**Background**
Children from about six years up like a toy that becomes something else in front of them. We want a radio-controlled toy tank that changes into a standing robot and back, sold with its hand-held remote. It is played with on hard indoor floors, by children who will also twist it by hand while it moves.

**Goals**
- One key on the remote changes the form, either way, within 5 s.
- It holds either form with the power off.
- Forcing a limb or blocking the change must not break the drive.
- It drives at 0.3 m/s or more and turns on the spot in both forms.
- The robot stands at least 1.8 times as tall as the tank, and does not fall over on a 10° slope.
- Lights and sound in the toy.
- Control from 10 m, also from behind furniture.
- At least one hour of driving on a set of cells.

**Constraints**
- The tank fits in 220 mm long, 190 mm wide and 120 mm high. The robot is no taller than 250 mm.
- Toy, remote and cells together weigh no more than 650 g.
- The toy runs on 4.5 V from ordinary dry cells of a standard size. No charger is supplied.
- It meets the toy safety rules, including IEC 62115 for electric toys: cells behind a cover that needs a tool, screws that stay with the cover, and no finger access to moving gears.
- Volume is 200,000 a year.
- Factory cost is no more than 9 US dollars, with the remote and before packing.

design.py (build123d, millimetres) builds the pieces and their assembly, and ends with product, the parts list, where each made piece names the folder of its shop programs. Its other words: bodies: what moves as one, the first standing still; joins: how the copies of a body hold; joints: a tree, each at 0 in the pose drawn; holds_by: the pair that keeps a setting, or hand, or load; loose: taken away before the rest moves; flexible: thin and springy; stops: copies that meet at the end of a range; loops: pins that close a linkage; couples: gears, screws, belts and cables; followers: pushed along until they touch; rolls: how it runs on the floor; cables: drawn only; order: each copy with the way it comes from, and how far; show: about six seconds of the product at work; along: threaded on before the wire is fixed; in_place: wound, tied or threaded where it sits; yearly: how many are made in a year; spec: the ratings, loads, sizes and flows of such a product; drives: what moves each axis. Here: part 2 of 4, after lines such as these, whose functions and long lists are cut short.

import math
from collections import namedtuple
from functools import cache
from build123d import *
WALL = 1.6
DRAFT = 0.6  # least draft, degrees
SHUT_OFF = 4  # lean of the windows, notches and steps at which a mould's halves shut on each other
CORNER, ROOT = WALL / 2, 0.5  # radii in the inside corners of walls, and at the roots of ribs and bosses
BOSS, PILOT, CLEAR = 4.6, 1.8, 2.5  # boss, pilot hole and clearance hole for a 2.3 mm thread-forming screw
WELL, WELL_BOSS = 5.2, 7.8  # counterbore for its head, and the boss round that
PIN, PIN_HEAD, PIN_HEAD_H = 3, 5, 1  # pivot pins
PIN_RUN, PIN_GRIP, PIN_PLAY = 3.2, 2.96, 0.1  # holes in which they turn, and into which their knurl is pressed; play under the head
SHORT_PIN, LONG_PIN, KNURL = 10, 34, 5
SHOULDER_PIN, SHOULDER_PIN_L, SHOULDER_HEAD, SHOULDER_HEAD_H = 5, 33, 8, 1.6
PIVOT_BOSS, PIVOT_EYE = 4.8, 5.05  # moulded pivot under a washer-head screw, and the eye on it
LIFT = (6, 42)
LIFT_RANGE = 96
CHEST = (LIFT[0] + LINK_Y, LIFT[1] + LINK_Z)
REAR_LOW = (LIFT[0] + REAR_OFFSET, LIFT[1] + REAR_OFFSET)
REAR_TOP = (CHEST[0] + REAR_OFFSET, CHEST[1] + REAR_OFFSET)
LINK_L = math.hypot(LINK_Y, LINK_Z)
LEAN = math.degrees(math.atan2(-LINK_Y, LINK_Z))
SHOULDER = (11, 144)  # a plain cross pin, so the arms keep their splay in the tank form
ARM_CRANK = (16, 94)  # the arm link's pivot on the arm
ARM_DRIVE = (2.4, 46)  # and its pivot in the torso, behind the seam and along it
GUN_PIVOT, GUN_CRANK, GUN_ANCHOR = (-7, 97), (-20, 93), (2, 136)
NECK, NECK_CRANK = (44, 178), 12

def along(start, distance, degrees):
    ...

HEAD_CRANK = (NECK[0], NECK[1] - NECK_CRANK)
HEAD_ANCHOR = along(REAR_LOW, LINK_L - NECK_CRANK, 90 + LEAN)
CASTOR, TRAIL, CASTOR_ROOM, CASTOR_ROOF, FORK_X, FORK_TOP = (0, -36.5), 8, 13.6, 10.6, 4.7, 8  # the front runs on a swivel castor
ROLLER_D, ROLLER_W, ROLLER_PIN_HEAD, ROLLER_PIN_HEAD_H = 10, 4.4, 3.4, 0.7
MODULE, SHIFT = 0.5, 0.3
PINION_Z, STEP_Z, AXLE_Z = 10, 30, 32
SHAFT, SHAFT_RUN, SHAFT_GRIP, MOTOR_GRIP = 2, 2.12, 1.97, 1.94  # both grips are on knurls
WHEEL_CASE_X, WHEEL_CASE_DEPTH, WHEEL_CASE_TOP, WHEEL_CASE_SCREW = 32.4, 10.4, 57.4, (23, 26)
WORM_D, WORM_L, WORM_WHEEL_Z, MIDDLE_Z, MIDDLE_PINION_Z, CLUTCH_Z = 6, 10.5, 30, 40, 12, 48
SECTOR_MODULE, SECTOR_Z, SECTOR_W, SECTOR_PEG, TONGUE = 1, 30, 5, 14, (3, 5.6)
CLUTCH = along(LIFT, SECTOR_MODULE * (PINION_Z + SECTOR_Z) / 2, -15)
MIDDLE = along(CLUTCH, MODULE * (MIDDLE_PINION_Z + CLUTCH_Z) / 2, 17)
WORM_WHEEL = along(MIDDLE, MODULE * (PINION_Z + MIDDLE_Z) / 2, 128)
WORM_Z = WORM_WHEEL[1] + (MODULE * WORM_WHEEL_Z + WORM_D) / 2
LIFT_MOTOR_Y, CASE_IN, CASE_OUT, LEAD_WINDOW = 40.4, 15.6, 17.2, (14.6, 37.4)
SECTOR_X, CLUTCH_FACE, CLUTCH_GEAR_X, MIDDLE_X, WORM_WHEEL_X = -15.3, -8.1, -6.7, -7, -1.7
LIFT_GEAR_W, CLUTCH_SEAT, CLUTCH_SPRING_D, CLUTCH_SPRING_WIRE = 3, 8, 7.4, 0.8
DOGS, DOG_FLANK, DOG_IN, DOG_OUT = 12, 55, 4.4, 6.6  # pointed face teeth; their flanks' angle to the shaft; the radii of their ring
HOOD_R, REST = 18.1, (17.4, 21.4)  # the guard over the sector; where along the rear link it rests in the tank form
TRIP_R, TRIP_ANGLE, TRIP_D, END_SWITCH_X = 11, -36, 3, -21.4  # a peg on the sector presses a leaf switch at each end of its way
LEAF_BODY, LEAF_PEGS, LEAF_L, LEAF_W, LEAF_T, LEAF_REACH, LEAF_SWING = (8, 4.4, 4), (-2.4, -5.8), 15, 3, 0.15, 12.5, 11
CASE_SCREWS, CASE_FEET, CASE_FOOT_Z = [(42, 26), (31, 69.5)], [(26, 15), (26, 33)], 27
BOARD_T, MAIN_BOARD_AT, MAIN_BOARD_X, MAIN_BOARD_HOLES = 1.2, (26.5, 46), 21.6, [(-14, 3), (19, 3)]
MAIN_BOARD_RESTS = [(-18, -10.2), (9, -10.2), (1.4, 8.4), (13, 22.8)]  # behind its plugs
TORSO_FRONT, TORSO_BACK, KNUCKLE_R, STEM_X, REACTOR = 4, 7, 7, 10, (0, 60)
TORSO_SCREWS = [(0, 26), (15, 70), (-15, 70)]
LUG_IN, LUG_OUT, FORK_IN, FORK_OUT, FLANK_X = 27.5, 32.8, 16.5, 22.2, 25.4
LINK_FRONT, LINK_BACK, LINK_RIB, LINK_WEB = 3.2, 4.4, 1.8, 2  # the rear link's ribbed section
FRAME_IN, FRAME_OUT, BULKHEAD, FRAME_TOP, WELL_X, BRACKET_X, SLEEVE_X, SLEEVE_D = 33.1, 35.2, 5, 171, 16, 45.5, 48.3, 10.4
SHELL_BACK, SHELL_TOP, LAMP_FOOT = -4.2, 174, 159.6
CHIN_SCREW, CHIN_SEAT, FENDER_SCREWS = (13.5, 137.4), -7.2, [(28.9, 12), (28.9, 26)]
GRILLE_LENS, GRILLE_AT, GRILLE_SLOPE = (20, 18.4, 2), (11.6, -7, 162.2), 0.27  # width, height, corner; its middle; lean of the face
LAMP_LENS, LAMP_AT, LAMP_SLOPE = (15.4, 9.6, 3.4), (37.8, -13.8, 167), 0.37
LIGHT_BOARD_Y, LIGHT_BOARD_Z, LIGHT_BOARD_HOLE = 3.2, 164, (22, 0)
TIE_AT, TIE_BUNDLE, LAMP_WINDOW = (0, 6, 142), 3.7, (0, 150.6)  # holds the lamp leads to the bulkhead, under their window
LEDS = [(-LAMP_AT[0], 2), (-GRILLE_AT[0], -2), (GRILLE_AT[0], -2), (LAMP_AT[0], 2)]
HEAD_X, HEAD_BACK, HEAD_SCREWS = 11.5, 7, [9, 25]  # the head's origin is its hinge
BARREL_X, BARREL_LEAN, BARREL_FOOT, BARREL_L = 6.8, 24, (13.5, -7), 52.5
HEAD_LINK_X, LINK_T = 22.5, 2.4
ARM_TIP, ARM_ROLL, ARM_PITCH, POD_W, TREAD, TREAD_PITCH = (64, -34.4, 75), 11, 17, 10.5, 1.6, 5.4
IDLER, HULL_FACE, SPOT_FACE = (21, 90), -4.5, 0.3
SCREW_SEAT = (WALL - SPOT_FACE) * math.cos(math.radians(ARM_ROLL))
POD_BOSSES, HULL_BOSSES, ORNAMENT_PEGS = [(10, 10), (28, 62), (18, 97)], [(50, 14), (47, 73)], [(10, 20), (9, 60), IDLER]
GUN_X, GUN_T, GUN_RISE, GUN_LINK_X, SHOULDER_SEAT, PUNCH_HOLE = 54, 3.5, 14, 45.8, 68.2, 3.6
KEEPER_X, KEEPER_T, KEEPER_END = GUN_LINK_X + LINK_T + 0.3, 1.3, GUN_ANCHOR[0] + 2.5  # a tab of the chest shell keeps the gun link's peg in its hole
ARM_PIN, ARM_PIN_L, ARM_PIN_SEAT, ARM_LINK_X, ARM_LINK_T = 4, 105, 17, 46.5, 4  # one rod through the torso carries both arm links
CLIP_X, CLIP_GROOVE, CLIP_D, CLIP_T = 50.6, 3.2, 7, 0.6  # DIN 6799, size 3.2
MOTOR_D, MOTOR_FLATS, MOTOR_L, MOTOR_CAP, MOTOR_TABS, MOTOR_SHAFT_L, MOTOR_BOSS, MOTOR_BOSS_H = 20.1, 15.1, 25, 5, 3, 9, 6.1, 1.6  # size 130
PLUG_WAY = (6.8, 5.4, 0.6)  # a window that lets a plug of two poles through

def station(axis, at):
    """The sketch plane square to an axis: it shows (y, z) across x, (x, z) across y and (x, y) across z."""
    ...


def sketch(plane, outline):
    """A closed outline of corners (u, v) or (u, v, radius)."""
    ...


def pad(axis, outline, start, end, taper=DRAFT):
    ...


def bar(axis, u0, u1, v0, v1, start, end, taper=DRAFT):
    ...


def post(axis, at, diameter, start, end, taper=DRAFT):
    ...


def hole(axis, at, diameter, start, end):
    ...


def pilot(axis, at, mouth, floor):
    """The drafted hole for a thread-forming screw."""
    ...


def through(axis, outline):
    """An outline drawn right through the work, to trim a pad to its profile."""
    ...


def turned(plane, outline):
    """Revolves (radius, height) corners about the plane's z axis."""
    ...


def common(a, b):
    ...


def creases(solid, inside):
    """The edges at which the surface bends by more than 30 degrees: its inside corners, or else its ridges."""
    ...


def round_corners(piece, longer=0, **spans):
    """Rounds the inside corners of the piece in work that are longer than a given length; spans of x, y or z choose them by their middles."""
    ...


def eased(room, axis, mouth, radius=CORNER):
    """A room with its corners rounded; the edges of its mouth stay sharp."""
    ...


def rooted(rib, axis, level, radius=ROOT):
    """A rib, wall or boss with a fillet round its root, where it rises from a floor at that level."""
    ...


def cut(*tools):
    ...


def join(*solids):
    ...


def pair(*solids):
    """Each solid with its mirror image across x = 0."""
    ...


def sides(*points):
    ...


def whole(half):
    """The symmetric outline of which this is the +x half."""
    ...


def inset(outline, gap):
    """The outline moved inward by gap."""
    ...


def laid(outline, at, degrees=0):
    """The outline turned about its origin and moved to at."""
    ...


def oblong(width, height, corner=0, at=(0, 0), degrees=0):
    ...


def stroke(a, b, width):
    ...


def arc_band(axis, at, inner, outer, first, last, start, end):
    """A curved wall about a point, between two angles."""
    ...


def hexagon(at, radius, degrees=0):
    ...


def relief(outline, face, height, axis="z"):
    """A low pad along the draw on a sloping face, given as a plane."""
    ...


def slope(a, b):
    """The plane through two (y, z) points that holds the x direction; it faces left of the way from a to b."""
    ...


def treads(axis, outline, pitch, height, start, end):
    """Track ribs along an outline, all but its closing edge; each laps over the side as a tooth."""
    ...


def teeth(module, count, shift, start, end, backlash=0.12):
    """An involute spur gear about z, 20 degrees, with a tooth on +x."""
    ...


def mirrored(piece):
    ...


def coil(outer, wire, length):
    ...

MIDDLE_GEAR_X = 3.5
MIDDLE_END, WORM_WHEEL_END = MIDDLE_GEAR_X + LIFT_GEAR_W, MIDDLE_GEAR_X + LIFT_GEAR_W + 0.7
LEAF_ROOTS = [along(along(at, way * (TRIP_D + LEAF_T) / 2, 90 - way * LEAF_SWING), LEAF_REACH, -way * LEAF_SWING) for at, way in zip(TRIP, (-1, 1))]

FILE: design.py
def lift_case(left):
    """A half of the lift gearbox, drawn on the +x side."""
    low, high, back, tail = WORM_Z - MOTOR_FLATS / 2 - 0.15, WORM_Z + MOTOR_FLATS / 2 + 0.15, 50, LIFT_MOTOR_Y + MOTOR_L + 0.1
    plate = [(1, 29), (9, 22, 2), (back, 22, 2), (back, WHEEL_CASE_TOP + 0.6), (tail + 2, WHEEL_CASE_TOP + 0.6, 2), (tail + 2, high + WALL), (36, high + WALL), (34, 73.6, 2), (27.4, 73.6),
             *laid([(TORSO_BACK + 5, 42.6, 2), (TORSO_BACK, 43, 0.6), (TORSO_BACK, 21)], LIFT, LEAN), (1, 63.4, 2)]  # the upright torso leans on this horn
    reach = {CLUTCH: CLUTCH_SEAT, MIDDLE: MIDDLE_END + 0.3, WORM_WHEEL: WORM_WHEEL_END + 0.3} if left else {MIDDLE: 0.3 - MIDDLE_X, WORM_WHEEL: 0.3 - WORM_WHEEL_X}
    inner, (screw, peg) = CASE_IN + 0.5, laid(MAIN_BOARD_HOLES, MAIN_BOARD_AT)
    gusset = [(0, 0), (12, 0), (12, 1.2), (0, 5)]
    apron = [(0.8, 35.6), (-3.8, 29.2), (-6.2, 29.2), (-1, 36.3), (0.8, 36.3)]
    ledge = laid([(-LINK_FRONT, REST[0]), (-LINK_FRONT, REST[1]), (-LINK_FRONT - 3, REST[1]), (-LINK_FRONT - 3, REST[0])], REAR_LOW, LEAN + LIFT_RANGE)
    lane, seat = STEM_X + 0.3, -END_SWITCH_X - LEAF_BODY[2] / 2
    within = through("x", plate)
    standing = lambda radius, *ribs: [common(rooted(rib, "x", CASE_IN, radius), within) for rib in ribs]
    with BuildPart() as case:
        # motor housing: a seat for each flat, a front wall that takes the boss, and a wall behind the end cap
        join(bar("x", 36, tail + 1.9, high - 0.17, high + WALL - 0.1, inner, 0), bar("x", LIFT_MOTOR_Y + 1.4, back - 0.1, low - 1.5, low + 0.17, inner, 0),
             bar("x", LIFT_MOTOR_Y - 1.6, LIFT_MOTOR_Y + 0.1, low + 3.4, high + 0.5, inner, 0), bar("x", 45, 46.4, low - 0.5, high + 0.5, inner, MOTOR_D / 2 + 0.05),
             bar("x", tail, tail + 1.8, WORM_Z + 3.4, high + 0.5, inner, 0))
        round_corners(case, longer=5, y=(0, tail + 1))
        add(standing(CORNER, case.solid()), mode=Mode.REPLACE)
        join(pad("x", plate, CASE_IN, CASE_OUT, 0), *standing(CORNER, bar("x", 12, back - 3, 22.1, 23.9, inner, 0)))
        join(*standing(CORNER, pad("x", [(25.6, 59.6), (27.2, 59.6), (27.2, 65), (29.8, 68), (28.6, 69.2), (25.6, 65.6)], inner, 0)))  # keeps fingers from the worm
        join(*standing(ROOT, *[post("x", at, 8.4 if at == CLUTCH else 4.9, inner, x) for at, x in reach.items()], *[post("x", at, BOSS + 0.3 if left else WELL_BOSS, inner, 0) for at in CASE_SCREWS],
                       post("x", REAR_LOW, 6.4, inner, lane)))
        join(*[rooted(foot, "x", CASE_OUT) for x, y in CASE_FEET for foot in (
            bar("x", y - 4.1, y + 4.1, CASE_FOOT_Z - 0.05, CASE_FOOT_Z + 2.05, CASE_OUT - 0.5, x + 3.2),
            *[common(bar("x", y + s * 2.4, y + s * 3.8, CASE_FOOT_Z, CASE_FOOT_Z + 7, inner, x + 3), through("y", laid(gusset, (inner, CASE_FOOT_Z + 1)))) for s in (1, -1)])])  # feet with gussets
        if left:
            # the apron and the cover shut the gears in, before and behind the torso; the rear link comes down on the ledge
            join(pad("x", apron, CASE_IN, SECTOR_X), pad("x", [*apron[2:4], (3, 36.3), (3, 29.2)], CASE_IN + 0.1, CASE_IN - 1.5, 0),
                 *standing(CORNER, pad("x", [(13.3, 45), (20.7, 54.8), (22.1, 53.8), (14.7, 44)], inner, -STEM_X)), pad("x", [(20.3, 54), (20.3, 56), (22.1, 56), (22.1, 53.9)], inner, lane), pad("x", ledge, inner, lane))
            join(*standing(ROOT, post("x", LIFT, 7, inner, lane)),
                 *[post("x", at, BOSS, CASE_OUT - 0.5, MAIN_BOARD_X) for at in (screw, peg)], post("x", peg, CLEAR - 0.1, MAIN_BOARD_X, MAIN_BOARD_X + 2),
                 *[post("x", at, 2.4, CASE_OUT - 0.5, MAIN_BOARD_X) for at in laid(MAIN_BOARD_RESTS, MAIN_BOARD_AT)])
            cut(*[tool for at in (LIFT, REAR_LOW) for tool in (hole("x", at, PIN_GRIP, 9, 20), post("x", at, PIN_RUN, 12.6, 9, -10))], *[pilot("x", at, 0, 8) for at in CASE_SCREWS],
                pilot("x", screw, MAIN_BOARD_X, 15), pilot("x", peg, CASE_IN, MAIN_BOARD_X - 1), pad("x", oblong(*PLUG_WAY, LEAD_WINDOW), 15, 18, 0), post("x", CLUTCH, PIN + 0.04, 12.2, 0, -DRAFT),
                post("x", CLUTCH, 5, CASE_OUT, 13.6, 2))
        else:
            # hood over the sector, thrust face of the clutch, seats and pegs for the end switches, and a slot for the peg that presses them
            join(*standing(ROOT, arc_band("x", LIFT, HOOD_R, HOOD_R + WALL, 45, 105, inner, lane)), post("x", CLUTCH, 5.4, inner, -SECTOR_X), post("x", CLUTCH, 6.4, CASE_OUT - 0.5, CASE_OUT + 2),
                 *[bar("x", y + 0.6, y + LEAF_BODY[0] - 0.4, z - 1.5, z + 1.5, CASE_OUT - 0.5, seat) for y, z in LEAF_ROOTS],
                 *[post("x", (y - u, z), 1.4, seat, seat + 2.8) for y, z in LEAF_ROOTS for u in LEAF_PEGS])
            with BuildSketch(station("x", CASE_IN)):
                SlotArc(Edge.make_circle(TRIP_R, Plane((*LIFT, 0)), TRIP_ANGLE - 2, TRIP_ANGLE + LIFT_RANGE + 2), TRIP_D + 0.8)
            extrude(amount=CASE_OUT - CASE_IN, mode=Mode.SUBTRACT)
            cut(*[hole("x", at, PIN_RUN, 9, 20) for at in (LIFT, REAR_LOW)], hole("x", CLUTCH, PIN + 0.04, 0, 18),
                *[hole("x", at, CLEAR, 0, 3) for at in CASE_SCREWS], *[post("x", at, WELL - 0.3, 2, CASE_OUT, -DRAFT) for at in CASE_SCREWS])
        cut(*[post("x", at, SHAFT + 0.03, 15.2, 0, -DRAFT) for at in (MIDDLE, WORM_WHEEL)], hole("y", (0, WORM_Z), MOTOR_BOSS + 0.1, LIFT_MOTOR_Y - 3, LIFT_MOTOR_Y + 1),
            *[bar("x", y - CLEAR / 2, y + CLEAR / 2, CASE_FOOT_Z - 1, CASE_FOOT_Z + 3, x - 1.3, x + 4, -DRAFT) for x, y in CASE_FEET])
    return case.part


def make_left_lift_case():
    return lift_case(True)


def make_right_lift_case():
    return mirrored(lift_case(False))


def make_worm():
    """One start, right hand; the groove starts on +x at z = 0."""
    lead, root, tip = math.pi * MODULE, WORM_D / 2 - 1.25 * MODULE, WORM_D / 2 + 0.9 * MODULE
    gap = lambda r: lead / 4 + (r - WORM_D / 2) * math.tan(math.radians(20))
    groove = sketch(Plane.XZ, [(root, -gap(root)), (tip + 0.1, -gap(tip + 0.1)), (tip + 0.1, gap(tip + 0.1)), (root, gap(root))])
    turn = Solid.sweep(groove.face(), Wire([Edge.make_helix(lead, lead, WORM_D / 2)]), is_frenet=True)
    with BuildPart() as worm:
        join(hole("z", (0, 0), 2 * tip, 0, WORM_L).rotate(Axis.Z, 45))
        for k in range(-1, math.ceil(WORM_L / lead) + 1):
            cut(turn.moved(Pos(0, 0, k * lead)))
        cut(hole("z", (0, 0), MOTOR_GRIP, 0, WORM_L))
    return worm.part


def make_worm_wheel():
    width = -2 * WORM_WHEEL_X
    with BuildPart() as gear:
        join(teeth(MODULE, WORM_WHEEL_Z, 0, 0, width, 0.24), teeth(MODULE, PINION_Z, SHIFT, width, WORM_WHEEL_END - WORM_WHEEL_X))
        cut(hole("z", (0, 0), SHAFT_RUN, 0, 12), turned(Plane.XY, [(2.4, 0), (2.7, 1.6), (5.3, 1.6), (5.6, 0)]))
    return gear.part


def make_middle_gear():
    step, top = MIDDLE_GEAR_X - MIDDLE_X, MIDDLE_END - MIDDLE_X
    with BuildPart() as gear:
        join(teeth(MODULE, MIDDLE_PINION_Z, SHIFT, 0, 5), post("z", (0, 0), 7.3, 5, step, -DRAFT), teeth(MODULE, MIDDLE_Z, -SHIFT, step, top))
        cut(hole("z", (0, 0), SHAFT_RUN, 0, top), turned(Plane.XY, [(2.4, top), (2.7, top - 1.4), (7.8, top - 1.4), (8.1, top)]))
    return gear.part


def dogs(face, way, degrees):
    """A ring of pointed face teeth that rides over its mate under overload; tips and roots run to one point on the axis, so no tooth can rest on another."""
    half, middle = 180 / DOGS, face + way * (CLUTCH_GEAR_X - CLUTCH_FACE) / 2
    width, rise = math.tan(math.radians(half)), way * math.tan(math.radians(half / 2)) / math.tan(math.radians(DOG_FLANK))
    section = lambda r: sketch(Plane.YZ.offset(r), [(0, middle - rise * r), *[(s * 1.5 * width * r, middle + rise * r * (1.5 * (1 + 1 / math.cos(math.radians(half))) - 1)) for s in (1, -1)]]).face()
    groove = loft([section(DOG_IN - 1), section(DOG_OUT + 1)], ruled=True, mode=Mode.PRIVATE).solid()
    ring = turned(Plane.XY, [(DOG_IN, face - way / 2), (DOG_OUT, face - way / 2), *[(r, middle + rise * r * 0.9) for r in (DOG_OUT, DOG_IN)]])
    return ring.cut(*[groove.rotate(Axis.Z, degrees + 2 * half * k) for k in range(DOGS)])


def make_clutch_pinion():
    face = CLUTCH_FACE - SECTOR_X
    with BuildPart() as pinion:
        join(teeth(SECTOR_MODULE, PINION_Z, SHIFT, 0, face - 1.5), hole("z", (0, 0), 14, face - 1.5, face), dogs(face, 1, 0))
        cut(hole("z", (0, 0), PIN + 0.15, 0, 12))
    return pinion.part


def make_clutch_gear():
    with BuildPart() as gear:
        join(teeth(MODULE, CLUTCH_Z, -SHIFT, 0, LIFT_GEAR_W), post("z", (0, 0), 5.5, LIFT_GEAR_W, 7), dogs(0, -1, 180 / DOGS))
        cut(hole("z", (0, 0), PIN + 0.15, -2, 8), turned(Plane.XY, [(4.4, LIFT_GEAR_W), (4.7, 1.8), (9.7, 1.8), (10, LIFT_GEAR_W)]))
    return gear.part


CLUTCH_SPRING_L = CLUTCH_SEAT - CLUTCH_GEAR_X - LIFT_GEAR_W


def make_clutch_spring():
    return coil(CLUTCH_SPRING_D, CLUTCH_SPRING_WIRE, CLUTCH_SPRING_L)


def make_lift_sector():
    """Drawn as it stands: its x and y are the robot's y and z."""
    peg, trip, first, last = along((0, 0), SECTOR_PEG, 90 + LEAN), along((0, 0), TRIP_R, TRIP_ANGLE), -6, -126
    with BuildPart() as sector:
        join(common(teeth(SECTOR_MODULE, SECTOR_Z, -SHIFT, 0, SECTOR_W), pad("z", [(0, 0), *[along((0, 0), 30, a) for a in (first, (first + last) / 2, last)]], 0, SECTOR_W, 0)),
             hole("z", (0, 0), 2 * KNUCKLE_R - 1, 0, SECTOR_W), pad("z", stroke((0, 0), peg, 7), 0, SECTOR_W, 0), hole("z", peg, 7.4, 0, SECTOR_W), pad("z", oblong(*TONGUE, 0, peg, LEAN), SECTOR_W, SECTOR_W + 7, 0),
             post("z", trip, TRIP_D + 0.12, 0, END_SWITCH_X - SECTOR_X - 2))
        cut(hole("z", (0, 0), PIN_RUN, 0, SECTOR_W), pad("z", stroke(along((0, 0), 3.4, 90 + LEAN), along(peg, 1, 90 + LEAN), 3.4), 0, 3, 0),
            arc_band("z", (0, 0), 4.4, 11, last + 14, first - 14, SECTOR_W, 2.2))
    return sector.part


def headed_pin(diameter, length, head, height):
    """Origin under the head."""
    with BuildPart() as pin:
        join(turned(Plane.XY, [(0, height), (head / 2, height, 0.3), (head / 2, 0), (diameter / 2, 0), (diameter / 2, 0.5 - length), (diameter / 2 - 0.3, -length), (0, -length)]))
    return pin.part


def make_pivot_pin():
    return headed_pin(PIN, SHORT_PIN, PIN_HEAD, PIN_HEAD_H)


def make_lift_pin():
    return headed_pin(PIN, LONG_PIN, PIN_HEAD, PIN_HEAD_H)


def make_roller_pin():
    return headed_pin(SHAFT, 2 * FORK_X, ROLLER_PIN_HEAD, ROLLER_PIN_HEAD_H)


def make_arm_pin():
    """Origin in its middle; it has a groove for a clip at each end."""
    r, end = ARM_PIN / 2, ARM_PIN_L / 2
    half = [(r, CLIP_X), (CLIP_GROOVE / 2, CLIP_X), (CLIP_GROOVE / 2, CLIP_X + CLIP_T + 0.05), (r, CLIP_X + CLIP_T + 0.05), (r, end - 0.4), (r - 0.4, end), (0, end)]
    with BuildPart() as pin:
        join(turned(Plane.XY, [*half, *[(u, -z) for u, z in reversed(half)]]))
    return pin.part


def make_shoulder_pin():
    return headed_pin(SHOULDER_PIN, SHOULDER_PIN_L, SHOULDER_HEAD, SHOULDER_HEAD_H)


# ================================================================ torso and rear link
TORSO = whole([(STEM_X, 2), (STEM_X, 21), (14.6, 35), (16.4, 37.4), (22, 37.4), (FLANK_X, 40), (FLANK_X, 66), (29.6, 74), (31, 83.6), (26, 85.4), (17, 83)])


def add_torso_shell(depth):
    """Adds a half of the torso with its half of the knuckle, open at y = 0."""
    knuckle = lambda gap: common(common(hole("x", (0, 0), 2 * (KNUCKLE_R - gap), -20, 20), bar("y", gap - STEM_X, STEM_X - gap, -10, 10, 0, math.copysign(9, depth), 1)), bar("y", -20, 20, -10, 10, 0, math.copysign(9, depth), 0))
    join(pad("y", TORSO, 0, depth, 1), knuckle(0))
    room = depth - math.copysign(WALL, depth)
    cut(eased(pad("y", inset(TORSO, WALL), 0, room, 1), "y", 0), eased(knuckle(WALL), "y", 0))
    # seat for the sector's tongue
    join(rooted(bar("y", -5.4, -3.8, SECTOR_PEG - 4.6, SECTOR_PEG + 4.6, depth * 0.9, 0), "y", room))
    cut(hole("x", (0, 0), PIN_RUN, -12, 12), pad("x", oblong(TONGUE[0] + 0.04, TONGUE[1] + 0.04, 0, (0, SECTOR_PEG)), -12, -3, 0))


def make_torso_front():
    face = -TORSO_FRONT
    with BuildPart() as front:
        add_torso_shell(face)
        join(pad("y", whole([(9, 33.4), (9.4, 50), (13, 58), (12.6, 68), (10.4, 75)]), face + 0.5, face - 1.6, 15),
             turned(Plane((0, face, REACTOR[1]), x_dir=(1, 0, 0), z_dir=(0, -1, 0)), [(0, 0), (13, 0), (12.6, 2.8), (10.4, 2.8), (9.8, 1.9), (8.4, 1.9), (7.8, 3.2), (6, 3.2), (5.4, 2.2), (4.8, 2.2), (3.6, 3.2), (0, 3.6)]),
             *[bar("y", -4.6 - 0.22 * k, 4.6 + 0.22 * k, 35.4 + 1.7 * k, 36.4 + 1.7 * k, face - 1, face - 2.1, 0) for k in range(7)],
             *pair(pad("y", [(20.4, 76.6), (28.4, 76), (29.6, 82.4), (25.6, 84), (20.4, 82.6)], face + 0.5, face - 1.8, 15),
                   pad("y", [(14, 70), (19.6, 69.6), (19.8, 78.6), (15, 79.4), (13.6, 76)], face + 0.5, face - 1.4, 15),
                   pad("y", [(3, 77), (11, 77), (12, 81.4), (5, 81.4)], face + 0.5, face - 1, 15),
                   *[pad("y", stroke((20.4, z), (25 + (z - 66) / 2, z + 0.6), 1.1), face + 0.5, face - 0.6, 0) for z in (68.4, 70.6, 72.8)],
                   pad("y", [(19, 65), (24, 65), (22.4, 61.6), (24, 57.6), (19, 57.6), (20.6, 61.6)], face + 0.5, face - 0.7, 0),
                   pad("y", [(17.8, 63.4), (15.4, 57), (15.4, 50), (12.8, 45), (11.6, 45.6), (14, 50.4), (14, 57.2), (16.6, 63.8)], face + 0.5, face - 0.7, 0),
                   bar("y", 17.4, 24, 48, 55.6, face + 0.5, face - 0.5, 0), *[hole("y", (x, z), 1.6, face + 0.5, face - 0.6) for x in (18.4, 21.6) for z in (40.2, 42.8, 45.4)]),
             pad("y", whole([(7.6, 10), (7.6, 15), (5, 19.6)]), face + 0.5, face - 0.9, 0), *[hole("y", along(REACTOR, 9.1, 30 + 60 * k), 1.2, face - 1, face - 2.5) for k in range(6)])
        cut(pad("y", whole([(6.2, 11.4), (6.2, 14.6), (4.2, 18.2)]), face, face - 1, 0), *pair(*[bar("y", x, x + 1.2, 78.4, 81.4, face - 1.2, face - 3, 0) for x in (22.2, 24.4, 26.6)],
            *[pad("y", stroke((15.4, z + 1), (18.4, z - 0.6), 1), face - 0.9, face - 3, 0) for z in (72, 74.2, 76.4)]),
            pad("y", whole([(7.4, 36), (7.6, 50), (10.6, 58), (9, 72)]), face + 2, face, 10))
        join(*[rooted(post("y", at, BOSS, face + 1, TORSO_BACK - WALL), "y", face + WALL) for at in TORSO_SCREWS],
             rooted(bar("y", -0.7, 0.7, 5.5, 35, face + 1, TORSO_BACK - WALL - 0.2), "y", face + WALL), rooted(bar("y", -0.7, 0.7, 34, 56, face - 0.3, TORSO_BACK - WALL - 0.2), "y", face))  # with a spine
        cut(*[pilot("y", at, TORSO_BACK - WALL, face + WALL) for at in TORSO_SCREWS],
            *[bar("y", x0, x1, ARM_DRIVE[1] - gap, ARM_DRIVE[1] + gap, y, TORSO_BACK, -DRAFT) for x0, x1, gap, y in ((-2, 2, 2.4, 0), (20, 30, 3.9, -1.5), (-30, -20, 3.9, -1.5))])  # room for the arm pin and its sleeves
    return front.part


def lead_notches():
    """Open notches at the knuckle and at the top of the torso, in which the lamp leads are laid."""
    return [bar("y", STEM_X - 3, STEM_X + 3, -5.4, -3.8, 0, 2.2, SHUT_OFF), bar("y", -2.7, 2.7, 80, 90, 0, 3.6, SHUT_OFF)]


def make_torso_back():
    with BuildPart() as back:
        add_torso_shell(TORSO_BACK)
        lug = [(LUG_IN, 86), (LUG_IN, 80), (29, 76), (LUG_OUT, 80), (LUG_OUT, LINK_L), (LUG_IN, LINK_L)]
        eye = [common(hole("x", (0, LINK_L), 8.4, 20, 40), bar("y", LUG_IN, LUG_OUT, 90, 110, 0, y)) for y in (5, -5)]
        join(*pair(pad("y", lug, 0, 3.8).cut(pad("y", inset(TORSO, 1), -1, 6, 0)), *eye, rooted(bar("y", 7.6, 8.8, 21.6, 78, TORSO_BACK - 1, 0.2), "y", TORSO_BACK - WALL)))
        # the arm pin lies in closed sleeves of this half, so that it cannot lever the seam open
        join(*pair(*[bar("y", ARM_PIN_SEAT, FLANK_X - 0.05, ARM_DRIVE[1] - 3.7, ARM_DRIVE[1] + 3.7, 0, y, 1) for y in (TORSO_BACK - 1, -1.3)]))
        cut(*[hole("y", at, CLEAR, 0, TORSO_BACK) for at in TORSO_SCREWS], *pair(hole("x", (0, LINK_L), PIN_GRIP, 20, 40)),
            hole("x", ARM_DRIVE, ARM_PIN - 0.04, ARM_PIN_SEAT - 1, 30), hole("x", ARM_DRIVE, ARM_PIN + 0.05, 1 - ARM_PIN_SEAT, -30), bar("y", -10, 10, ARM_DRIVE[1] - 2.3, ARM_DRIVE[1] + 2.3, 0, 4.7),
            *lead_notches())
    return back.part


def make_rear_link():
    """A ribbed web between the case plates, and a closed fork round the folded head."""
    crank, rib, bridge = LINK_L - NECK_CRANK, LINK_RIB, LINK_L - 6
    frame = whole([(STEM_X, 0), (STEM_X, 44), (FORK_OUT, 60), (FORK_OUT, crank + 5), (LUG_OUT - 1, LINK_L - 2), (LUG_OUT - 1, LINK_L + 1)])
    window = whole([(10, 67), (FORK_IN, 72), (FORK_IN, bridge - 3), (FORK_IN - 3, bridge)])
    pocket = [(rib / 2, 5), (STEM_X - rib, 5), (STEM_X - rib, 44.6), (FORK_OUT - rib, 60.6), (FORK_OUT - rib, crank - 4), (FORK_IN + rib, crank - 4), (FORK_IN + rib, 71.1), (10.6, 67 - rib), (rib / 2, 67 - rib)]
    span = [(rib / 2, bridge + rib), (20, bridge + rib), (20, LINK_L + 1 - rib), (rib / 2, LINK_L + 1 - rib)]
    side = [(-2, -1), (-LINK_FRONT, 10), (-LINK_FRONT, crank - 8), (-2, crank - 2), (-2, 105), (2, 105), (2, crank - 2), (LINK_BACK, crank - 16), (LINK_BACK, 20), (2, -1)]

    def barrel(z, x0, x1):
        return [common(hole("x", (0, z), 6, -40, 40), bar("y", x0, x1, z - 5, z + 5, 0, y)) for y in (4, -4)]

    with BuildPart() as link:
        join(*[common(pad("y", frame, 0, y), through("x", side)) for y in (5, -5)])
        cut(*[pad("y", window, 0, y, -DRAFT) for y in (5, -5)], *pair(*[eased(pad("y", shape, way * LINK_WEB / 2, way * 5, -DRAFT), "y", way * 5) for shape in (pocket, span) for way in (1, -1)]))
        join(*barrel(0, -STEM_X, STEM_X), *pair(*barrel(LINK_L, 23, LUG_OUT)), *barrel(crank, FORK_IN - 1.5, FORK_OUT + 0.1),
             bar("y", STEM_X - 1, CASE_IN - 0.3, REST[0] - 1, REST[1] + 1, 0, -LINK_FRONT))  # this ear ends the way down
        cut(*pair(post("x", (0, 0), PIN_RUN - 0.05, 0, STEM_X + 1, -DRAFT), hole("x", (0, LINK_L), PIN_GRIP, 24, 40)), hole("x", (0, crank), PIN_GRIP, 14, 30))
    return link.part


# ================================================================ chest
def frame_deck(y):
    """Top and underside of the frame's deck, which thins toward the back by its draft."""
    lean = (y - BULKHEAD) * math.tan(math.radians(DRAFT))
    return FRAME_TOP - lean, FRAME_TOP - 2.2 + lean


CRANK_NOTCH = laid([(-2.8, -2.8, 2.6), (2.8, -2.8, 2.6), (2.8, 6), (-2.8, 6)], HEAD_CRANK)  # lets the head link's pin in

WELL_BROW = [(BULKHEAD, SHELL_TOP - 0.6), (8, SHELL_TOP), (21, 183.4)]  # the rising edge of each wall of the head's well


def make_chest_frame():
    back = BULKHEAD + 1.8
    side = [(SHELL_BACK, 131), (BULKHEAD, 127), (22, 127.3), (47, 132), (50.6, 140), (49.2, 156.8), (60, 157), (60, 162, 3), (38, 170.3), (BULKHEAD, FRAME_TOP), (BULKHEAD, LAMP_FOOT), (SHELL_BACK, LAMP_FOOT - 0.15)]  # notched for the arm pin
    side_plan = [(FRAME_IN + 0.12, -6), (FRAME_OUT, -6), (FRAME_OUT, 62), (FRAME_IN + 0.62, 62), (FRAME_IN, BULKHEAD)]
    well = [(BULKHEAD, 169), *WELL_BROW, (36, 183), (46, 181.8), (48, 178), (46, 174), (40, 171.6), (32, 169.4)]
    bracket = [(-3.6, 131.6, 3), (4, 128.4, 3), (16, 129, 3), (20, 133.6, 3), (20, 148.4, 3), (16, 152.8, 3), (-3.6, 152.8, 3)]
    sleeve = post("x", SHOULDER, SLEEVE_D, FRAME_OUT - 0.5, SLEEVE_X)
    ribs = [pad("x", stroke(SHOULDER, along(SHOULDER, 20, turn), WALL), FRAME_OUT - 0.5, SLEEVE_X) for turn in (0, 90, 155, 270)]
    with BuildPart() as frame:
        join(pad("y", whole([(21.5, 134), (21.5, 149), (34, 149), (34, 158), (46.4, 158), (46.4, FRAME_TOP)]), BULKHEAD, back, 0),
             *pair(common(pad("x", side, 30, 40, 0), through("z", side_plan)), bar("y", WELL_X + 1, FRAME_IN + 1, FRAME_TOP - 2.2, FRAME_TOP, BULKHEAD, 32)))
        round_corners(frame, longer=5, y=(0, 30), z=(150, FRAME_TOP - 1))
        join(*pair(common(bar("y", WELL_X - 0.2, WELL_X + 2.4, 160, 190, BULKHEAD, 50), through("x", well))))
        # shoulder brackets with their sleeves, and the floors of the lamp pods
        join(*pair(rooted(pad("x", bracket, FRAME_OUT, BRACKET_X), "x", FRAME_OUT), bar("x", SHELL_BACK, BULKHEAD + 0.5, 157.9, LAMP_FOOT - 0.2, FRAME_OUT - 0.5, 46.4), sleeve))
        cut(*pair(*[eased(pocket, "x", BRACKET_X, ROOT) for pocket in pad("x", inset(bracket, 1.5), FRAME_OUT, BRACKET_X, -DRAFT).cut(sleeve, *ribs).solids()]))
        join(*pair(post("x", GUN_ANCHOR, 6.2, FRAME_OUT - 0.5, BRACKET_X),
                   rooted(bar("x", BULKHEAD + 0.1, back - 0.1, 152, 158.5, FRAME_OUT - 0.5, BRACKET_X - 0.4), "x", FRAME_OUT)))  # ribs tie the sleeve to its bracket, and that to the bulkhead
        # rim, seam and round plate of the flank, and a ram on each wall of the well
        join(*pair(*[pad("x", stroke(a, b, 1.2), FRAME_OUT - 0.3, FRAME_OUT + 0.6, 0) for a, b in (((38.4, 169), (57.4, 161.9)), ((23, 151), (48.6, 142)))],
                   post("x", (34, 164), 8, FRAME_OUT - 0.3, FRAME_OUT + 0.6, 15),
                   *[relief(oblong(width, high, 0.5, (WELL_X + 1.1, z)), slope(*WELL_BROW[1:]), proud, "y") for width, high, z, proud in ((1.8, 3.4, 177, 1.4), (1.1, 4, 180, 0.8))]))
        # bosses for the shell and the light board
        join(*[post("y", at, BOSS, BULKHEAD + 0.5, SHELL_BACK) for at in sides(CHIN_SCREW)],
             *[post("y", (x, LIGHT_BOARD_Z + z), BOSS, BULKHEAD + 0.5, y) for x, z in sides(LIGHT_BOARD_HOLE) for y in (LIGHT_BOARD_Y, 9.4)])
        cut(*[pilot("y", at, SHELL_BACK, BULKHEAD) for at in sides(CHIN_SCREW)], *[pilot("y", (x, LIGHT_BOARD_Z + z), LIGHT_BOARD_Y, 10) for x, z in sides(LIGHT_BOARD_HOLE)],
            pad("y", oblong(*PLUG_WAY, LAMP_WINDOW), BULKHEAD, back, 0), *pair(bar("y", 1.5, 3.5, TIE_AT[2] - 1.8, TIE_AT[2] + 1.8, BULKHEAD, back, 0)), pad("x", CRANK_NOTCH, 30, 40, 0),
            *pair(hole("y", (LEDS[2][0], LIGHT_BOARD_Z + LEDS[2][1]), 4, BULKHEAD, back), pad("x", oblong(4, 4, 0, (BULKHEAD + 1, LIGHT_BOARD_Z + LEDS[3][1])), FRAME_OUT + 0.4, 50, -DRAFT)),  # for the legs of the LEDs
            *pair(*[hole("x", at, PIN_RUN, 30, FRAME_OUT) for at in (CHEST, REAR_TOP)], hole("x", NECK, PIN_RUN, 14, 20), hole("x", SHOULDER, SHOULDER_PIN - 0.05, SHOULDER_SEAT + PIN_PLAY - SHOULDER_PIN_L, 50),
                  post("x", SHOULDER, SHOULDER_PIN + 0.5, SLEEVE_X, SLEEVE_X - 1.6, 12), hole("x", GUN_ANCHOR, PIN_RUN, FRAME_OUT + 1.4, 50), post("x", GUN_ANCHOR, PIN_RUN + 0.8, BRACKET_X, BRACKET_X - 1, 25),
                  bar("y", FENDER_SCREWS[0][0] - CLEAR / 2, FENDER_SCREWS[0][0] + CLEAR / 2, 167, 173, FENDER_SCREWS[0][1] - 1.3, 33, -DRAFT)))
    return frame.part


def lens_face(at, lean, depth=0):
    """The leaning plane of a lens window, or one that lies depth behind it."""
    return slope((at[1] + depth, at[2]), (at[1] + depth + lean, at[2] + 1))


def behind_shell():
    """The room behind the chest shell's rim, which steps back at the foot of the lamps and under the top wall."""
    rise, cheek, rear = math.tan(math.radians(SHUT_OFF)), 0.6, BULKHEAD + 1
    foot, roof = LAMP_FOOT + 0.6, SHELL_TOP - WALL
    return through("x", [(SHELL_BACK, 100), (SHELL_BACK, foot), (cheek, foot + (cheek - SHELL_BACK) * rise), (cheek, roof), (rear, roof + (rear - cheek) * rise), (rear, 100)])


def make_chest_shell():
    lean = lambda z: GRILLE_AT[1] + (z - GRILLE_AT[2]) * GRILLE_SLOPE
    grille = (whole([(27.8, 145), (27.8, SHELL_TOP)]), [(12, 140), (lean(140), 140), (lean(180), 180), (12, 180)])
    chin = (whole([(28, 129), (FRAME_OUT, 141), (FRAME_OUT, 151.4)]), [(12, 124), (-3.9, 124), (-12, 143.5), (-12, 149.6), (-7, 154.6), (12, 154.6)])
    pod = ([(24.8, 143.6), (35.6, 143.6), (47.8, 156.6), (47.8, LAMP_FOOT + 0.2), (24.8, LAMP_FOOT + 0.2)], [(12, 138), (-8, 138), (-11.8, 147), (-16.2, 157.6), (-16.2, 165), (12, 165)])
    form = lambda shape, gap: common(pad("y", inset(shape[0], gap), BULKHEAD - 0.1, -18, 1), through("x", inset(shape[1], gap)))
    cheek = ([(24.6, 157), (27.7, 157), (27.7, SHELL_TOP - 0.1), (24.6, SHELL_TOP - 0.1)], [(-2, 156), (-16, 156), (-16, 160), (-10.6, 175), (-2, 175)])
    strut = [(29, 135), (29, 139.6), (47.6, 139.6), (59, 128.2), (59, 121.7), (45.7, 135)]  # from the chin to the arm
    inner, outer = KEEPER_X, KEEPER_X + KEEPER_T
    keeper = [(inner, 132.6), (inner, 138.5), (57, 130), (57, 128.2), (outer, 135.4), (outer, 132.6)]  # across the strut, with a gusset along its upper wall
    keeper_plan = [(inner - 1, -9), (inner - 1, KEEPER_END - 4), (inner + 0.5, KEEPER_END), (outer, KEEPER_END), (56, -9)]  # with a lead-in for the link
    with BuildPart() as shell:
        join(form(grille, 0), form(chin, 0), *pair(form(pod, 0), form(cheek, 0), pad("y", strut, SHELL_BACK + 1, -10, 1)))
        cut(*pair(pad("y", inset(strut, 1.4), SHELL_BACK + 1, -8.4, 1), pad("y", inset([(34, 135), (34, 139.6), *strut[2:]], 1.8), -9.6, -11, 0)))
        cut(form(grille, WALL), form((whole([(30, 145), (30, LAMP_FOOT)]), grille[1]), WALL), form(chin, WALL), *pair(form(pod, WALL)))
        join(*[common(post("y", at, WELL_BOSS, -14, SHELL_BACK), form(chin, 0.5)) for at in sides(CHIN_SCREW)])
        cut(behind_shell(), *[pad("y", oblong(*GRILLE_LENS, at), -14, -2, 0) for at in sides(GRILLE_AT[::2])],
            *[hole("y", at, d, -14, y) for at in sides(CHIN_SCREW) for d, y in ((WELL, CHIN_SEAT), (CLEAR, 0))], bar("y", -24, 24, 146.2, 147.2, -13, -11.5, 0))
        join(*pair(common(pad("y", keeper, -8.6, KEEPER_END), through("z", keeper_plan))))
    return shell.part


def lens(size, lean):
    """A plug that stands a little proud of its window, hollow behind, with a flange at its sides and foot; origin in the middle of the window's face."""
    width, height, corner = size
    wall, face = WALL * math.hypot(1, lean), lambda depth: lens_face((0, 0, 0), lean, depth)
    slab = lambda front, rear: through("x", [(front - 20 * lean, -20), (rear - 20 * lean, -20), (rear + 20 * lean, 20), (front + 20 * lean, 20)])
    join(common(through("y", oblong(width - 0.16, height - 0.16, corner)), slab(-0.7, wall + 0.5)),
         common(through("y", oblong(width + 1.4, height + 0.7, corner, (0, -0.45))), slab(wall, wall + 0.9)))
    cut(common(through("y", oblong(width - 3, height - 3, corner / 2)), slab(1.2, 5)))
    return face(-0.7)


def make_grille_lens():
    width, height, corner = GRILLE_LENS
    with BuildPart() as grille:
        front = lens(GRILLE_LENS, GRILLE_SLOPE)
        cut(*[relief(oblong(1.2, height - 4.4, 0.5, (2.3 * k, 0)), front, -0.5, "y") for k in range(-3, 4)])
    return grille.part

def make_lamp_lens():
    with BuildPart() as lamp:
        front = lens(LAMP_LENS, LAMP_SLOPE)
        join(*[relief(oblong(5.8, 5.8, 2.8, (x, 0)), front, 0.5, "y") for x in (-3.4, 3.4)])
    return lamp.part


BONNET = [(-11, 174.6), (6, 182), (27, 188.3)]
FENDER_FOOT, FENDER_SHELF, FENDER_HEEL = LAMP_FOOT + 0.2, SHELL_TOP + 0.2, 6.8
# lower edges of a fender: behind its lamp, along the strip beside the head, and along its tail
FENDER_ARCH = [(FENDER_HEEL + (z - FENDER_FOOT) * math.tan(math.radians(SHUT_OFF)), z) for z in (150, 177)] + [(26, 183), (32, 183)]
FENDER_RISE = [(8.6, FENDER_SHELF), (21.6, 183)]
FENDER_TAIL = [(35, 181.4), (51.4, 175.8), (51.8, 173.8), (55.8, 173.8)]


def lamp_face(z):
    return LAMP_AT[1] + (z - LAMP_AT[2]) * LAMP_SLOPE, z


def under_fender():
    """The rooms under the left fender's lower edges, outboard and inboard, with leaning sides."""
    outboard, inboard = [*FENDER_ARCH, *FENDER_TAIL, (58, 150)], [lamp_face(150), lamp_face(FENDER_SHELF), *FENDER_RISE, FENDER_ARCH[-1], (35, 150)]
    return [common(bar("z", x0, x1, -30, 70, FENDER_FOOT, 190, SHUT_OFF), through("x", edge)) for x0, x1, edge in ((25, 52, outboard), (16, 29.6, inboard))]


@cache
def make_left_fender():
    foot, shelf = FENDER_FOOT, FENDER_SHELF
    plan = [(25, -20), (48.8, -20), (48.8, 27), (45, 32), (25, 32)]
    side = [lamp_face(150), lamp_face(174.6), *BONNET[1:], (36, 186), (36, 150)]
    front = [(20, 150), (49.6, 150), (49.6, 171), (44.6, 190), (20, 190)]
    shell = lambda gap: common(common(pad("z", inset(plan, gap), foot, 190, 1), through("x", inset(side, gap))), through("y", inset(front, gap)))
    strip = [(-3.4, shelf), (-2.6, shelf + WALL), (8, shelf + WALL), (21, 184.6), (29, 184.6), (29, 183), *FENDER_RISE[::-1]]
    tail = [(29, 183.4), (29, 187), (36, 185.2), (55.4, 178.6), *FENDER_TAIL[::-1]]
    nose, top = slope(*BONNET[:2]), slope(*BONNET[1:])
    with BuildPart() as fender:
        join(shell(0))
        cut(shell(WALL), pad("x", [*FENDER_ARCH, (40, 150)], 10, 60, 0), bar("z", 20, 28.2, -25, 9, foot, shelf))
        cut(pad("x", [(7, 170), (7, shelf), *FENDER_RISE, (21.6, 170)], 20, 28, 0))
        join(common(bar("z", 18.8, 26.2, -5, 30, shelf, 186), through("x", strip)), common(bar("z", 25.3, 26.9, 7, 22, shelf, 187), through("x", [(7, shelf), *FENDER_RISE, (21.6, 185.6), (7, 181)])),
             common(bar("z", 36.4, 42, 30.6, 58, 173, 188), through("x", tail)),
             pad("x", [(FENDER_HEEL, foot), (-15.6, foot), (-15, foot + 1.2), (-3, foot + 2.6), (FENDER_HEEL + 0.1, foot + 1.4)], 48, 49.8, 0))  # strip, tail and wheel arch
        # searchlight, hatches, studs and a seam
        dome = Plane((37.5, -3, 177.6))
        hood = turned(Plane((37.5, -1.4, 178.2), z_dir=(0, 1, 0)), [(0, -1.2), (6.8, -0.6), (6.8, 0.6), (0, 1.2)])
        join(turned(dome, [(0, -2.6), (5, -2.6), (4.9, 6.2, 4.7), (0, 6.2)]).cut(shell(WALL)), common(hood, bar("z", 28, 47, -5, 2, 178.3, 190, 0)),
             relief(oblong(6, 5.6, 0, (32.4, 18.2)), top, 0.7), relief(oblong(4.2, 5.6, 0, (41.2, 18.6)), top, 0.7), relief(oblong(3.8, 2.2, 0, (32, 8.4)), top, 0.6),
             *[relief(oblong(2, 1.8, 0, (x, -9.6)), nose, 0.8) for x in (34.4, 37.8, 41.2)], *[relief(oblong(1, 3, 0, (x, -9.2)), nose, 0.4) for x in (31.4, 44.2)],
             relief(stroke((45.8, 7), (44.5, 24), 1), top, 0.3), hole("z", (22.4, 3.4), 2.2, shelf + 1, shelf + WALL + 0.7))
        cut(turned(dome, [(0, -4), (3.4, -4), (3.3, 4.6, 3.1), (0, 4.6)]), relief(oblong(30, 0.7, 0, (37, 4.6)), nose, -0.35), pad("y", oblong(*LAMP_LENS, LAMP_AT[::2]), -20, -9, 0))
        join(*[post("z", (x, y), BOSS + 0.2, 182.95 + 0.3 * (y - 12), frame_deck(y)[0]) for x, y in FENDER_SCREWS],
             common(bar("z", 39, 40.6, 10, 40, 188, 180), through("x", [(9, 179), (9, 182), (27, 187.4), (41, 182), (41, 179)])))  # with a rib to the tail
        cut(*[pilot("z", (x, y), frame_deck(y)[0], 179) for x, y in FENDER_SCREWS])
    return fender.part


def make_right_fender():
    return mirrored(make_left_fender())


# ================================================================ head
HEAD = whole([(9, 3.6), (10.8, 8), (HEAD_X, 20), (HEAD_X, 32, 1.5), (9.8, 33.6, 1.5)])


def make_head_front():
    side = [(3, 0), (-8, 0), (-11, 7), (-11, 18), (-12, 20.4), (-9.4, 23), (-9, 31.6), (-2, 37), (3, 37)]
    shell = lambda gap: common(pad("y", inset(HEAD, gap), 0, -13, 3), through("x", inset(side, gap)))
    jaw = whole([(6, 5.8), (7.8, 8), (7.8, 16), (5.8, 17.6)])
    with BuildPart() as head:
        join(shell(0), pad("y", jaw, -9, -14.4, 6), pad("y", whole([(3.4, 7.6), (4.2, 14.4)]), -14, -16, 8), pad("y", whole([(2.2, 16), (0.8, 19.6)]), -11, -13.8, 0),
             pad("y", whole([(2.2, 19.4), (4.5, 24), (2.4, 28)]), -9, -12.2, 5), *pair(pad("y", [(5.4, 23.4), (9, 23.4), (9.6, 27), (5.2, 27)], -8.5, -10.4, 10)),
             bar("y", -10, 10, 28.4, 31.6, -8.5, -10.2, 5), *pair(*[hole("y", (9.2, z), 1.4, -10, -11.9) for z in (8.6, 11.2)]),
             *pair(pad("y", [(9.4, 13), (11.7, 13), (11.8, 14.4), (9.4, 14.4)], 0, -11.8), pad("y", [(5, 20.4), (9, 20), (12.1, 21.4), (12.1, 22.8), (5, 22.8)], 0, -12.6)))  # with jaw ribs and cheeks
        cut(shell(WALL), pad("y", inset(jaw, WALL), -9, -12.8, 6), pad("y", whole([(1.4, 20.6), (3.1, 24), (1.6, 26.8)]), -11.4, -13, 0),
            *[bar("y", 2 * k - 0.45, 2 * k + 0.45, 29.2, 31, -9.7, -11, 0) for k in range(-4, 5)])
        join(*[post("y", (0, z), BOSS, y, depth) for z, y, depth in zip(HEAD_SCREWS, (-13.4, -8.4), (HEAD_BACK - WALL, 1.4))])
        cut(*[pilot("y", (0, z), y, y - 8.8) for z, y in zip(HEAD_SCREWS, (HEAD_BACK - WALL, 1.4))])
    return head.part


def make_head_back():
    side = [(-3, -3), (HEAD_BACK, -3), (HEAD_BACK, 15), (3, 21), (3, 38), (-3, 38)]
    shell = lambda gap: common(pad("y", inset(HEAD, gap), 0, 8, 1), through("x", inset(side, gap)))

    def barrel(z, d, x0, x1):
        return [common(hole("x", (0, z), d, -40, 40), bar("y", x0, x1, z - 5, z + 5, 0, y)) for y in (4, -4)]

    with BuildPart() as head:
        join(shell(0))
        cut(shell(WALL))
        # neck, hinge and crank
        join(bar("y", -8.6, 8.6, 0, 4.6, 0, 2.8), *barrel(0, 6.2, 0.3 - WELL_X, WELL_X - 0.3), *barrel(-NECK_CRANK, 6, 9, FORK_OUT + 0.1),
             *[bar("y", 9.2, 15.4, -NECK_CRANK, 0, 0, y) for y in (2.7, -2.7)], *pair(bar("y", 4.2, 5.6, 6, 12, HEAD_BACK - 0.5, HEAD_BACK + 1.6, 0)))
        cut(*[hole("y", (0, z), CLEAR, 0, 10) for z in HEAD_SCREWS], *pair(hole("x", (0, 0), PIN_GRIP, 7, 20), post("x", (0, 0), 2.6, 7.5, 0.8)), hole("x", (0, -NECK_CRANK), PIN_GRIP, 11, 30))
    return head.part


BARREL_AXIS = Plane((0, *BARREL_FOOT), x_dir=(1, 0, 0), z_dir=(0, *along((0, 0), 1, 90 - BARREL_LEAN)))
BARREL_SEAT = HEAD_BACK + WALL
MUZZLE = [(5.6, BARREL_L - 2.4), (4.6, BARREL_L)]  # its bevel, as radius and length


def make_barrels():
    length, lean = BARREL_L, math.radians(BARREL_LEAN)
    height = lambda s: BARREL_FOOT[1] + s * math.cos(lean)
    tube = [(0, 0), (2, 0), (4.2, 4.6), (4.2, length - 25), (5.6, length - 20), *MUZZLE, (0, length)]
    slab = lambda front, rear: through("x", [along(along(BARREL_FOOT, s, 90 - BARREL_LEAN), d, -BARREL_LEAN) for s, d in ((-20, front), (80, front), (80, rear), (-20, rear))])
    with BuildPart() as barrels:
        join(*pair(turned(Plane(BARREL_AXIS.origin + Vector(BARREL_X, 0, 0), x_dir=(1, 0, 0), z_dir=BARREL_AXIS.z_dir), tube)),
             common(through("y", whole([(BARREL_X, height(6)), (BARREL_X, height(24))])), slab(-0.9, 0.9)),
             common(through("y", whole([(2, height(length - 14)), (2, height(length - 9))])), slab(-0.9, 0.9)))
        cut(*pair(common(pad("y", oblong(8.6, 18.4, 4, (BARREL_X, height(length - 12) + 1)), 20, 50, 4), slab(-9, 3.2)),
                  common(pad("y", oblong(5.2, 20, 2.4, (BARREL_X, height(16) + 1)), 8, 30, 2), slab(-9, 2.2))))
        join(*pair(*[common(through("y", oblong(1.6, 1.1, 0, (BARREL_X + 5.4, height(length - s)))), slab(-0.8, 0.8)) for s in (7, 10, 13)]))  # ribs on the muzzles
        # the stem that is screwed to the head
        join(common(pad("y", oblong(8.2, 8.2, 2, (0, HEAD_SCREWS[0])), HEAD_BACK, 30, -DRAFT), slab(-30, 0)))
        cut(post("y", (0, HEAD_SCREWS[0]), WELL, BARREL_SEAT, 30, -DRAFT), hole("y", (0, HEAD_SCREWS[0]), CLEAR, 0, 12))
    return barrels.part


def flat_link(length, eye, first, second):
    """Adds a flat bar from the origin along +x, with a hole of the given size, if any, in each eye."""
    join(pad("z", stroke((0, 0), (length, 0), 4.2), 0, LINK_T, 0), *[hole("z", (x, 0), d, 0, LINK_T) for x, d in zip((0, length), eye)])
    cut(*[hole("z", (x, 0), d, 0, LINK_T) for x, d in ((0, first), (length, second)) if d])


def make_head_link():
    with BuildPart() as link:
        flat_link(math.dist(HEAD_ANCHOR, HEAD_CRANK), (6.4, 6.4), PIN_RUN, PIN_RUN)
    return link.part


# ================================================================ arms
_up = Vector(math.sin(math.radians(ARM_ROLL)), 0, math.cos(math.radians(ARM_ROLL)))
ARM = Plane(ARM_TIP, x_dir=Vector(0, math.cos(math.radians(ARM_PITCH)), 0) - _up * math.sin(math.radians(ARM_PITCH)), z_dir=(_up.Z, 0, -_up.X))
TRACK = [(TREAD, 0), (TREAD, 76, 40), (6.6, 105, 13), (34.4, 105, 13), (34.4, 0)]
HULL_SIDE = [(36.3, 0), (36.3, 88), (53, 87, 2), (60, 74, 3), (59.4, 56), (57.6, 50), (58.6, 0)]


def on_plate(at, depth=POD_W):
    """The x at which a line along x through (y, z) meets the plane that lies depth inside the left pod's face."""
    return ARM_TIP[0] + (at[1] - ARM_TIP[2]) * math.tan(math.radians(ARM_ROLL)) - depth / math.cos(math.radians(ARM_ROLL))


PUNCH_AT = tuple(ARM.to_local_coords(Vector(on_plate(SHOULDER, 0.5 + WALL / 2), *SHOULDER)))[:2]  # a punch presses the shoulder pin home through this hole, and the ornament then plugs it


@cache
def make_left_arm_pod():
    with BuildPart() as pod:
        join(pad("z", TRACK, -POD_W, -0.5), *treads("z", TRACK, TREAD_PITCH, TREAD, -POD_W, 0))
        join(pad("z", [(24.6, 3), (30, 6), (30.6, 44), (26.6, 44), (25.4, 30), (26, 14)], -0.8, 0.5, 0), pad("z", [(17.6, 4), (22.6, 3), (23, 14), (19, 15)], -0.8, 0.8, 0),
             pad("z", [(27.4, 47), (31, 47), (31, 55), (27.4, 56)], -0.8, 0.3, 0))
        cut(eased(pad("z", inset(TRACK, WALL), -POD_W, -0.5 - WALL), "z", -POD_W))
        join(*[rooted(post("z", at, d, -1.5, end), "z", -0.5 - WALL) for places, d, end in ((POD_BOSSES, BOSS, -POD_W), (ORNAMENT_PEGS, 5, -4.2)) for at in places])
        cut(*[pilot("z", at, -POD_W, -2.1) for at in POD_BOSSES], *[hole("z", at, 2.65, -5, 0) for at in ORNAMENT_PEGS], hole("z", PUNCH_AT, PUNCH_HOLE, -5, 0))
    return pod.part


def make_right_arm_pod():
    return mirrored(make_left_arm_pod())


@cache
def make_left_ornament():
    blade = [(3.2, 0.4), (9, 0.4), (16, 6), (15, 31), (18.6, 44), (17, 58), (12.6, 64), (17.6, 69), (17, 80), (10.4, 79), (3.6, 69), (4.6, 40), (5, 14)]
    with BuildPart() as ornament:
        join(pad("z", blade, -0.5, 1.1, 20), post("z", IDLER, 24, -0.5, 1.5, 10), pad("z", [(20.4, 44), (24, 44), (24, 80), (20, 80)], -0.5, 1, 15),
             pad("z", hexagon((24, 62), 5, 90), -0.5, 1.3, 10), pad("z", [(14, 36), (14, 32), (20.2, 27), (21, 17), (24, 17), (23.6, 29)], -0.5, 0.9, 15))
        cut(hole("z", IDLER, 18, -1, 2), pad("z", hexagon((24, 62), 3, 90), -1, 2, 0))
        join(post("z", IDLER, 9, -0.5, 1.3, 10), *[pad("z", stroke(IDLER, along(IDLER, 10, a), 2.6), -0.5, 0.9, 0) for a in (80, 200, 320)],
             *[hole("z", at, 2.5, -0.5, -3.5) for at in ORNAMENT_PEGS], post("z", PUNCH_AT, PUNCH_HOLE + 1.6, -0.5, 1.2, 10), hole("z", PUNCH_AT, PUNCH_HOLE - 0.2, -0.5, -1.7))
        cut(hole("z", IDLER, 4.6, 0.5, 2))
    return ornament.part


def make_right_ornament():
    return mirrored(make_left_ornament())


@cache
def make_left_hull_side():
    face = HULL_FACE
    with BuildPart() as hull:
        join(pad("z", HULL_SIDE, -POD_W, face, 2), *[pad("z", stroke((39, y + 1), (57 - max(y - 73, 0) / 2, y), 1.3), face - 0.3, face + 0.9, 0) for y in (57 + 2.5 * k for k in range(12))],
             *[bar("z", 46, 56.4, y, y + 2.6, face - 0.3, face + 1.2, 10) for y in (47, 35)], post("z", HULL_BOSSES[0], 10, face - 0.3, face + 1.6, 25), bar("z", 39, 45, 4, 9, face - 0.3, face + 0.7, 0))
        cut(eased(pad("z", inset(HULL_SIDE, 1.5), -POD_W, face - 1.5, 2), "z", -POD_W), *[bar("z", 39, 56, y, y + 0.8, face - 0.35, face + 1, 0) for y in (24, 30, 42)])
        join(*[rooted(post("z", at, BOSS, face - 1, -POD_W), "z", face - 1.5) for at in HULL_BOSSES])
        cut(*[pilot("z", at, -POD_W, face - 0.7) for at in HULL_BOSSES])
    return hull.part


def make_right_hull_side():
    return mirrored(make_left_hull_side())


@cache
def make_left_arm_plate():
    """The arm's inner side, which carries its pivots; it is drawn along x, in the robot's coordinates."""
    outline = [(TREAD + 0.3, 0.2), (TREAD + 0.3, 76, 40), (6.9, 104.7, 13), (34.1, 104.7, 13), (34.1, 88), (53, 86.8, 2), (59.8, 74, 3), (59.2, 56), (57.4, 50), (58.4, 0.2)]
    ribs = [*[stroke((u + 7, 31), (u, 54), 1.3) for u in (6, 8.8)], stroke((6.6, 69.6), (18.6, 87.6), 1.5), *[stroke((44, y), (56, y), 1.4) for y in (3, 6, 9)]]
    inward = lambda shape, depth: extrude(sketch(ARM.offset(-POD_W), shape), depth, dir=(-1, 0, 0), mode=Mode.PRIVATE).solid()
    plate_x = lambda at: on_plate(at) - 0.8
    in_pod = ARM.location * bar("z", 0, 60, 0, 105, -POD_W - 0.8, -4.6, 0)
    stays = [pad("x", stroke(SHOULDER, along(SHOULDER, reach, turn - ARM_PITCH), 1.7), 58, 76) for reach, turn in ((11, -45), (8.2, 0), (11, 45), (13, 90), (13, 135), (14, 180), (14, 225), (13, 270))]
    cup = common(post("x", SHOULDER, SHOULDER_HEAD + 3.8, 58, 76).fuse(*stays).solid(), in_pod)
    cup = cup.fillet(1.5 * CORNER, creases(cup, True))
    with BuildPart() as plate:
        join(inward(outline, WALL), *[inward(rib, WALL + 1.2) for rib in ribs])
        join(ARM.location * rooted(ARM.location.inverse() * cup, "z", -POD_W, CORNER))  # a ribbed cup round the pin's head
        join(post("x", SHOULDER, SLEEVE_D - 0.4, plate_x(SHOULDER) + 0.2, SLEEVE_X + 0.2),
             *[post("x", at, 8, plate_x(at), x + 0.1) for at, x in ((GUN_PIVOT, GUN_X), (ARM_CRANK, ARM_LINK_X + ARM_LINK_T))],
             post("x", GUN_PIVOT, PIVOT_BOSS, GUN_X + 0.5, GUN_X - GUN_T - 0.2), post("x", ARM_CRANK, PIVOT_BOSS + 0.06, ARM_LINK_X + ARM_LINK_T + 0.5, ARM_LINK_X - 0.2),
             *[post("x", at, BOSS, plate_x(at), on_plate(at) + 2) for at in (GUN_PIVOT, ARM_CRANK)])
        cut(post("x", SHOULDER, SHOULDER_PIN + 0.15, SLEEVE_X, 70, -DRAFT), post("x", SHOULDER, SHOULDER_HEAD + 0.4, SHOULDER_SEAT, 76, -DRAFT),
            pilot("x", GUN_PIVOT, GUN_X - GUN_T - 0.2, 58.2), pilot("x", ARM_CRANK, ARM_LINK_X - 0.2, 57.6),
            *[hole("x", tuple(ARM.from_local_coords((*at, -POD_W - 0.8)))[1:], 2.8, 40, 80) for at in POD_BOSSES + HULL_BOSSES],
            *[extrude(Face(Wire.make_circle(WELL / 2, ARM.offset(-POD_W - SCREW_SEAT).shift_origin(ARM.from_local_coords((*at, -POD_W - SCREW_SEAT))))), 1, dir=(-1, 0, 0), mode=Mode.PRIVATE)
              for at in POD_BOSSES + HULL_BOSSES])  # seats for the screw heads
    return plate.part


def make_right_arm_plate():
    return mirrored(make_left_arm_plate())
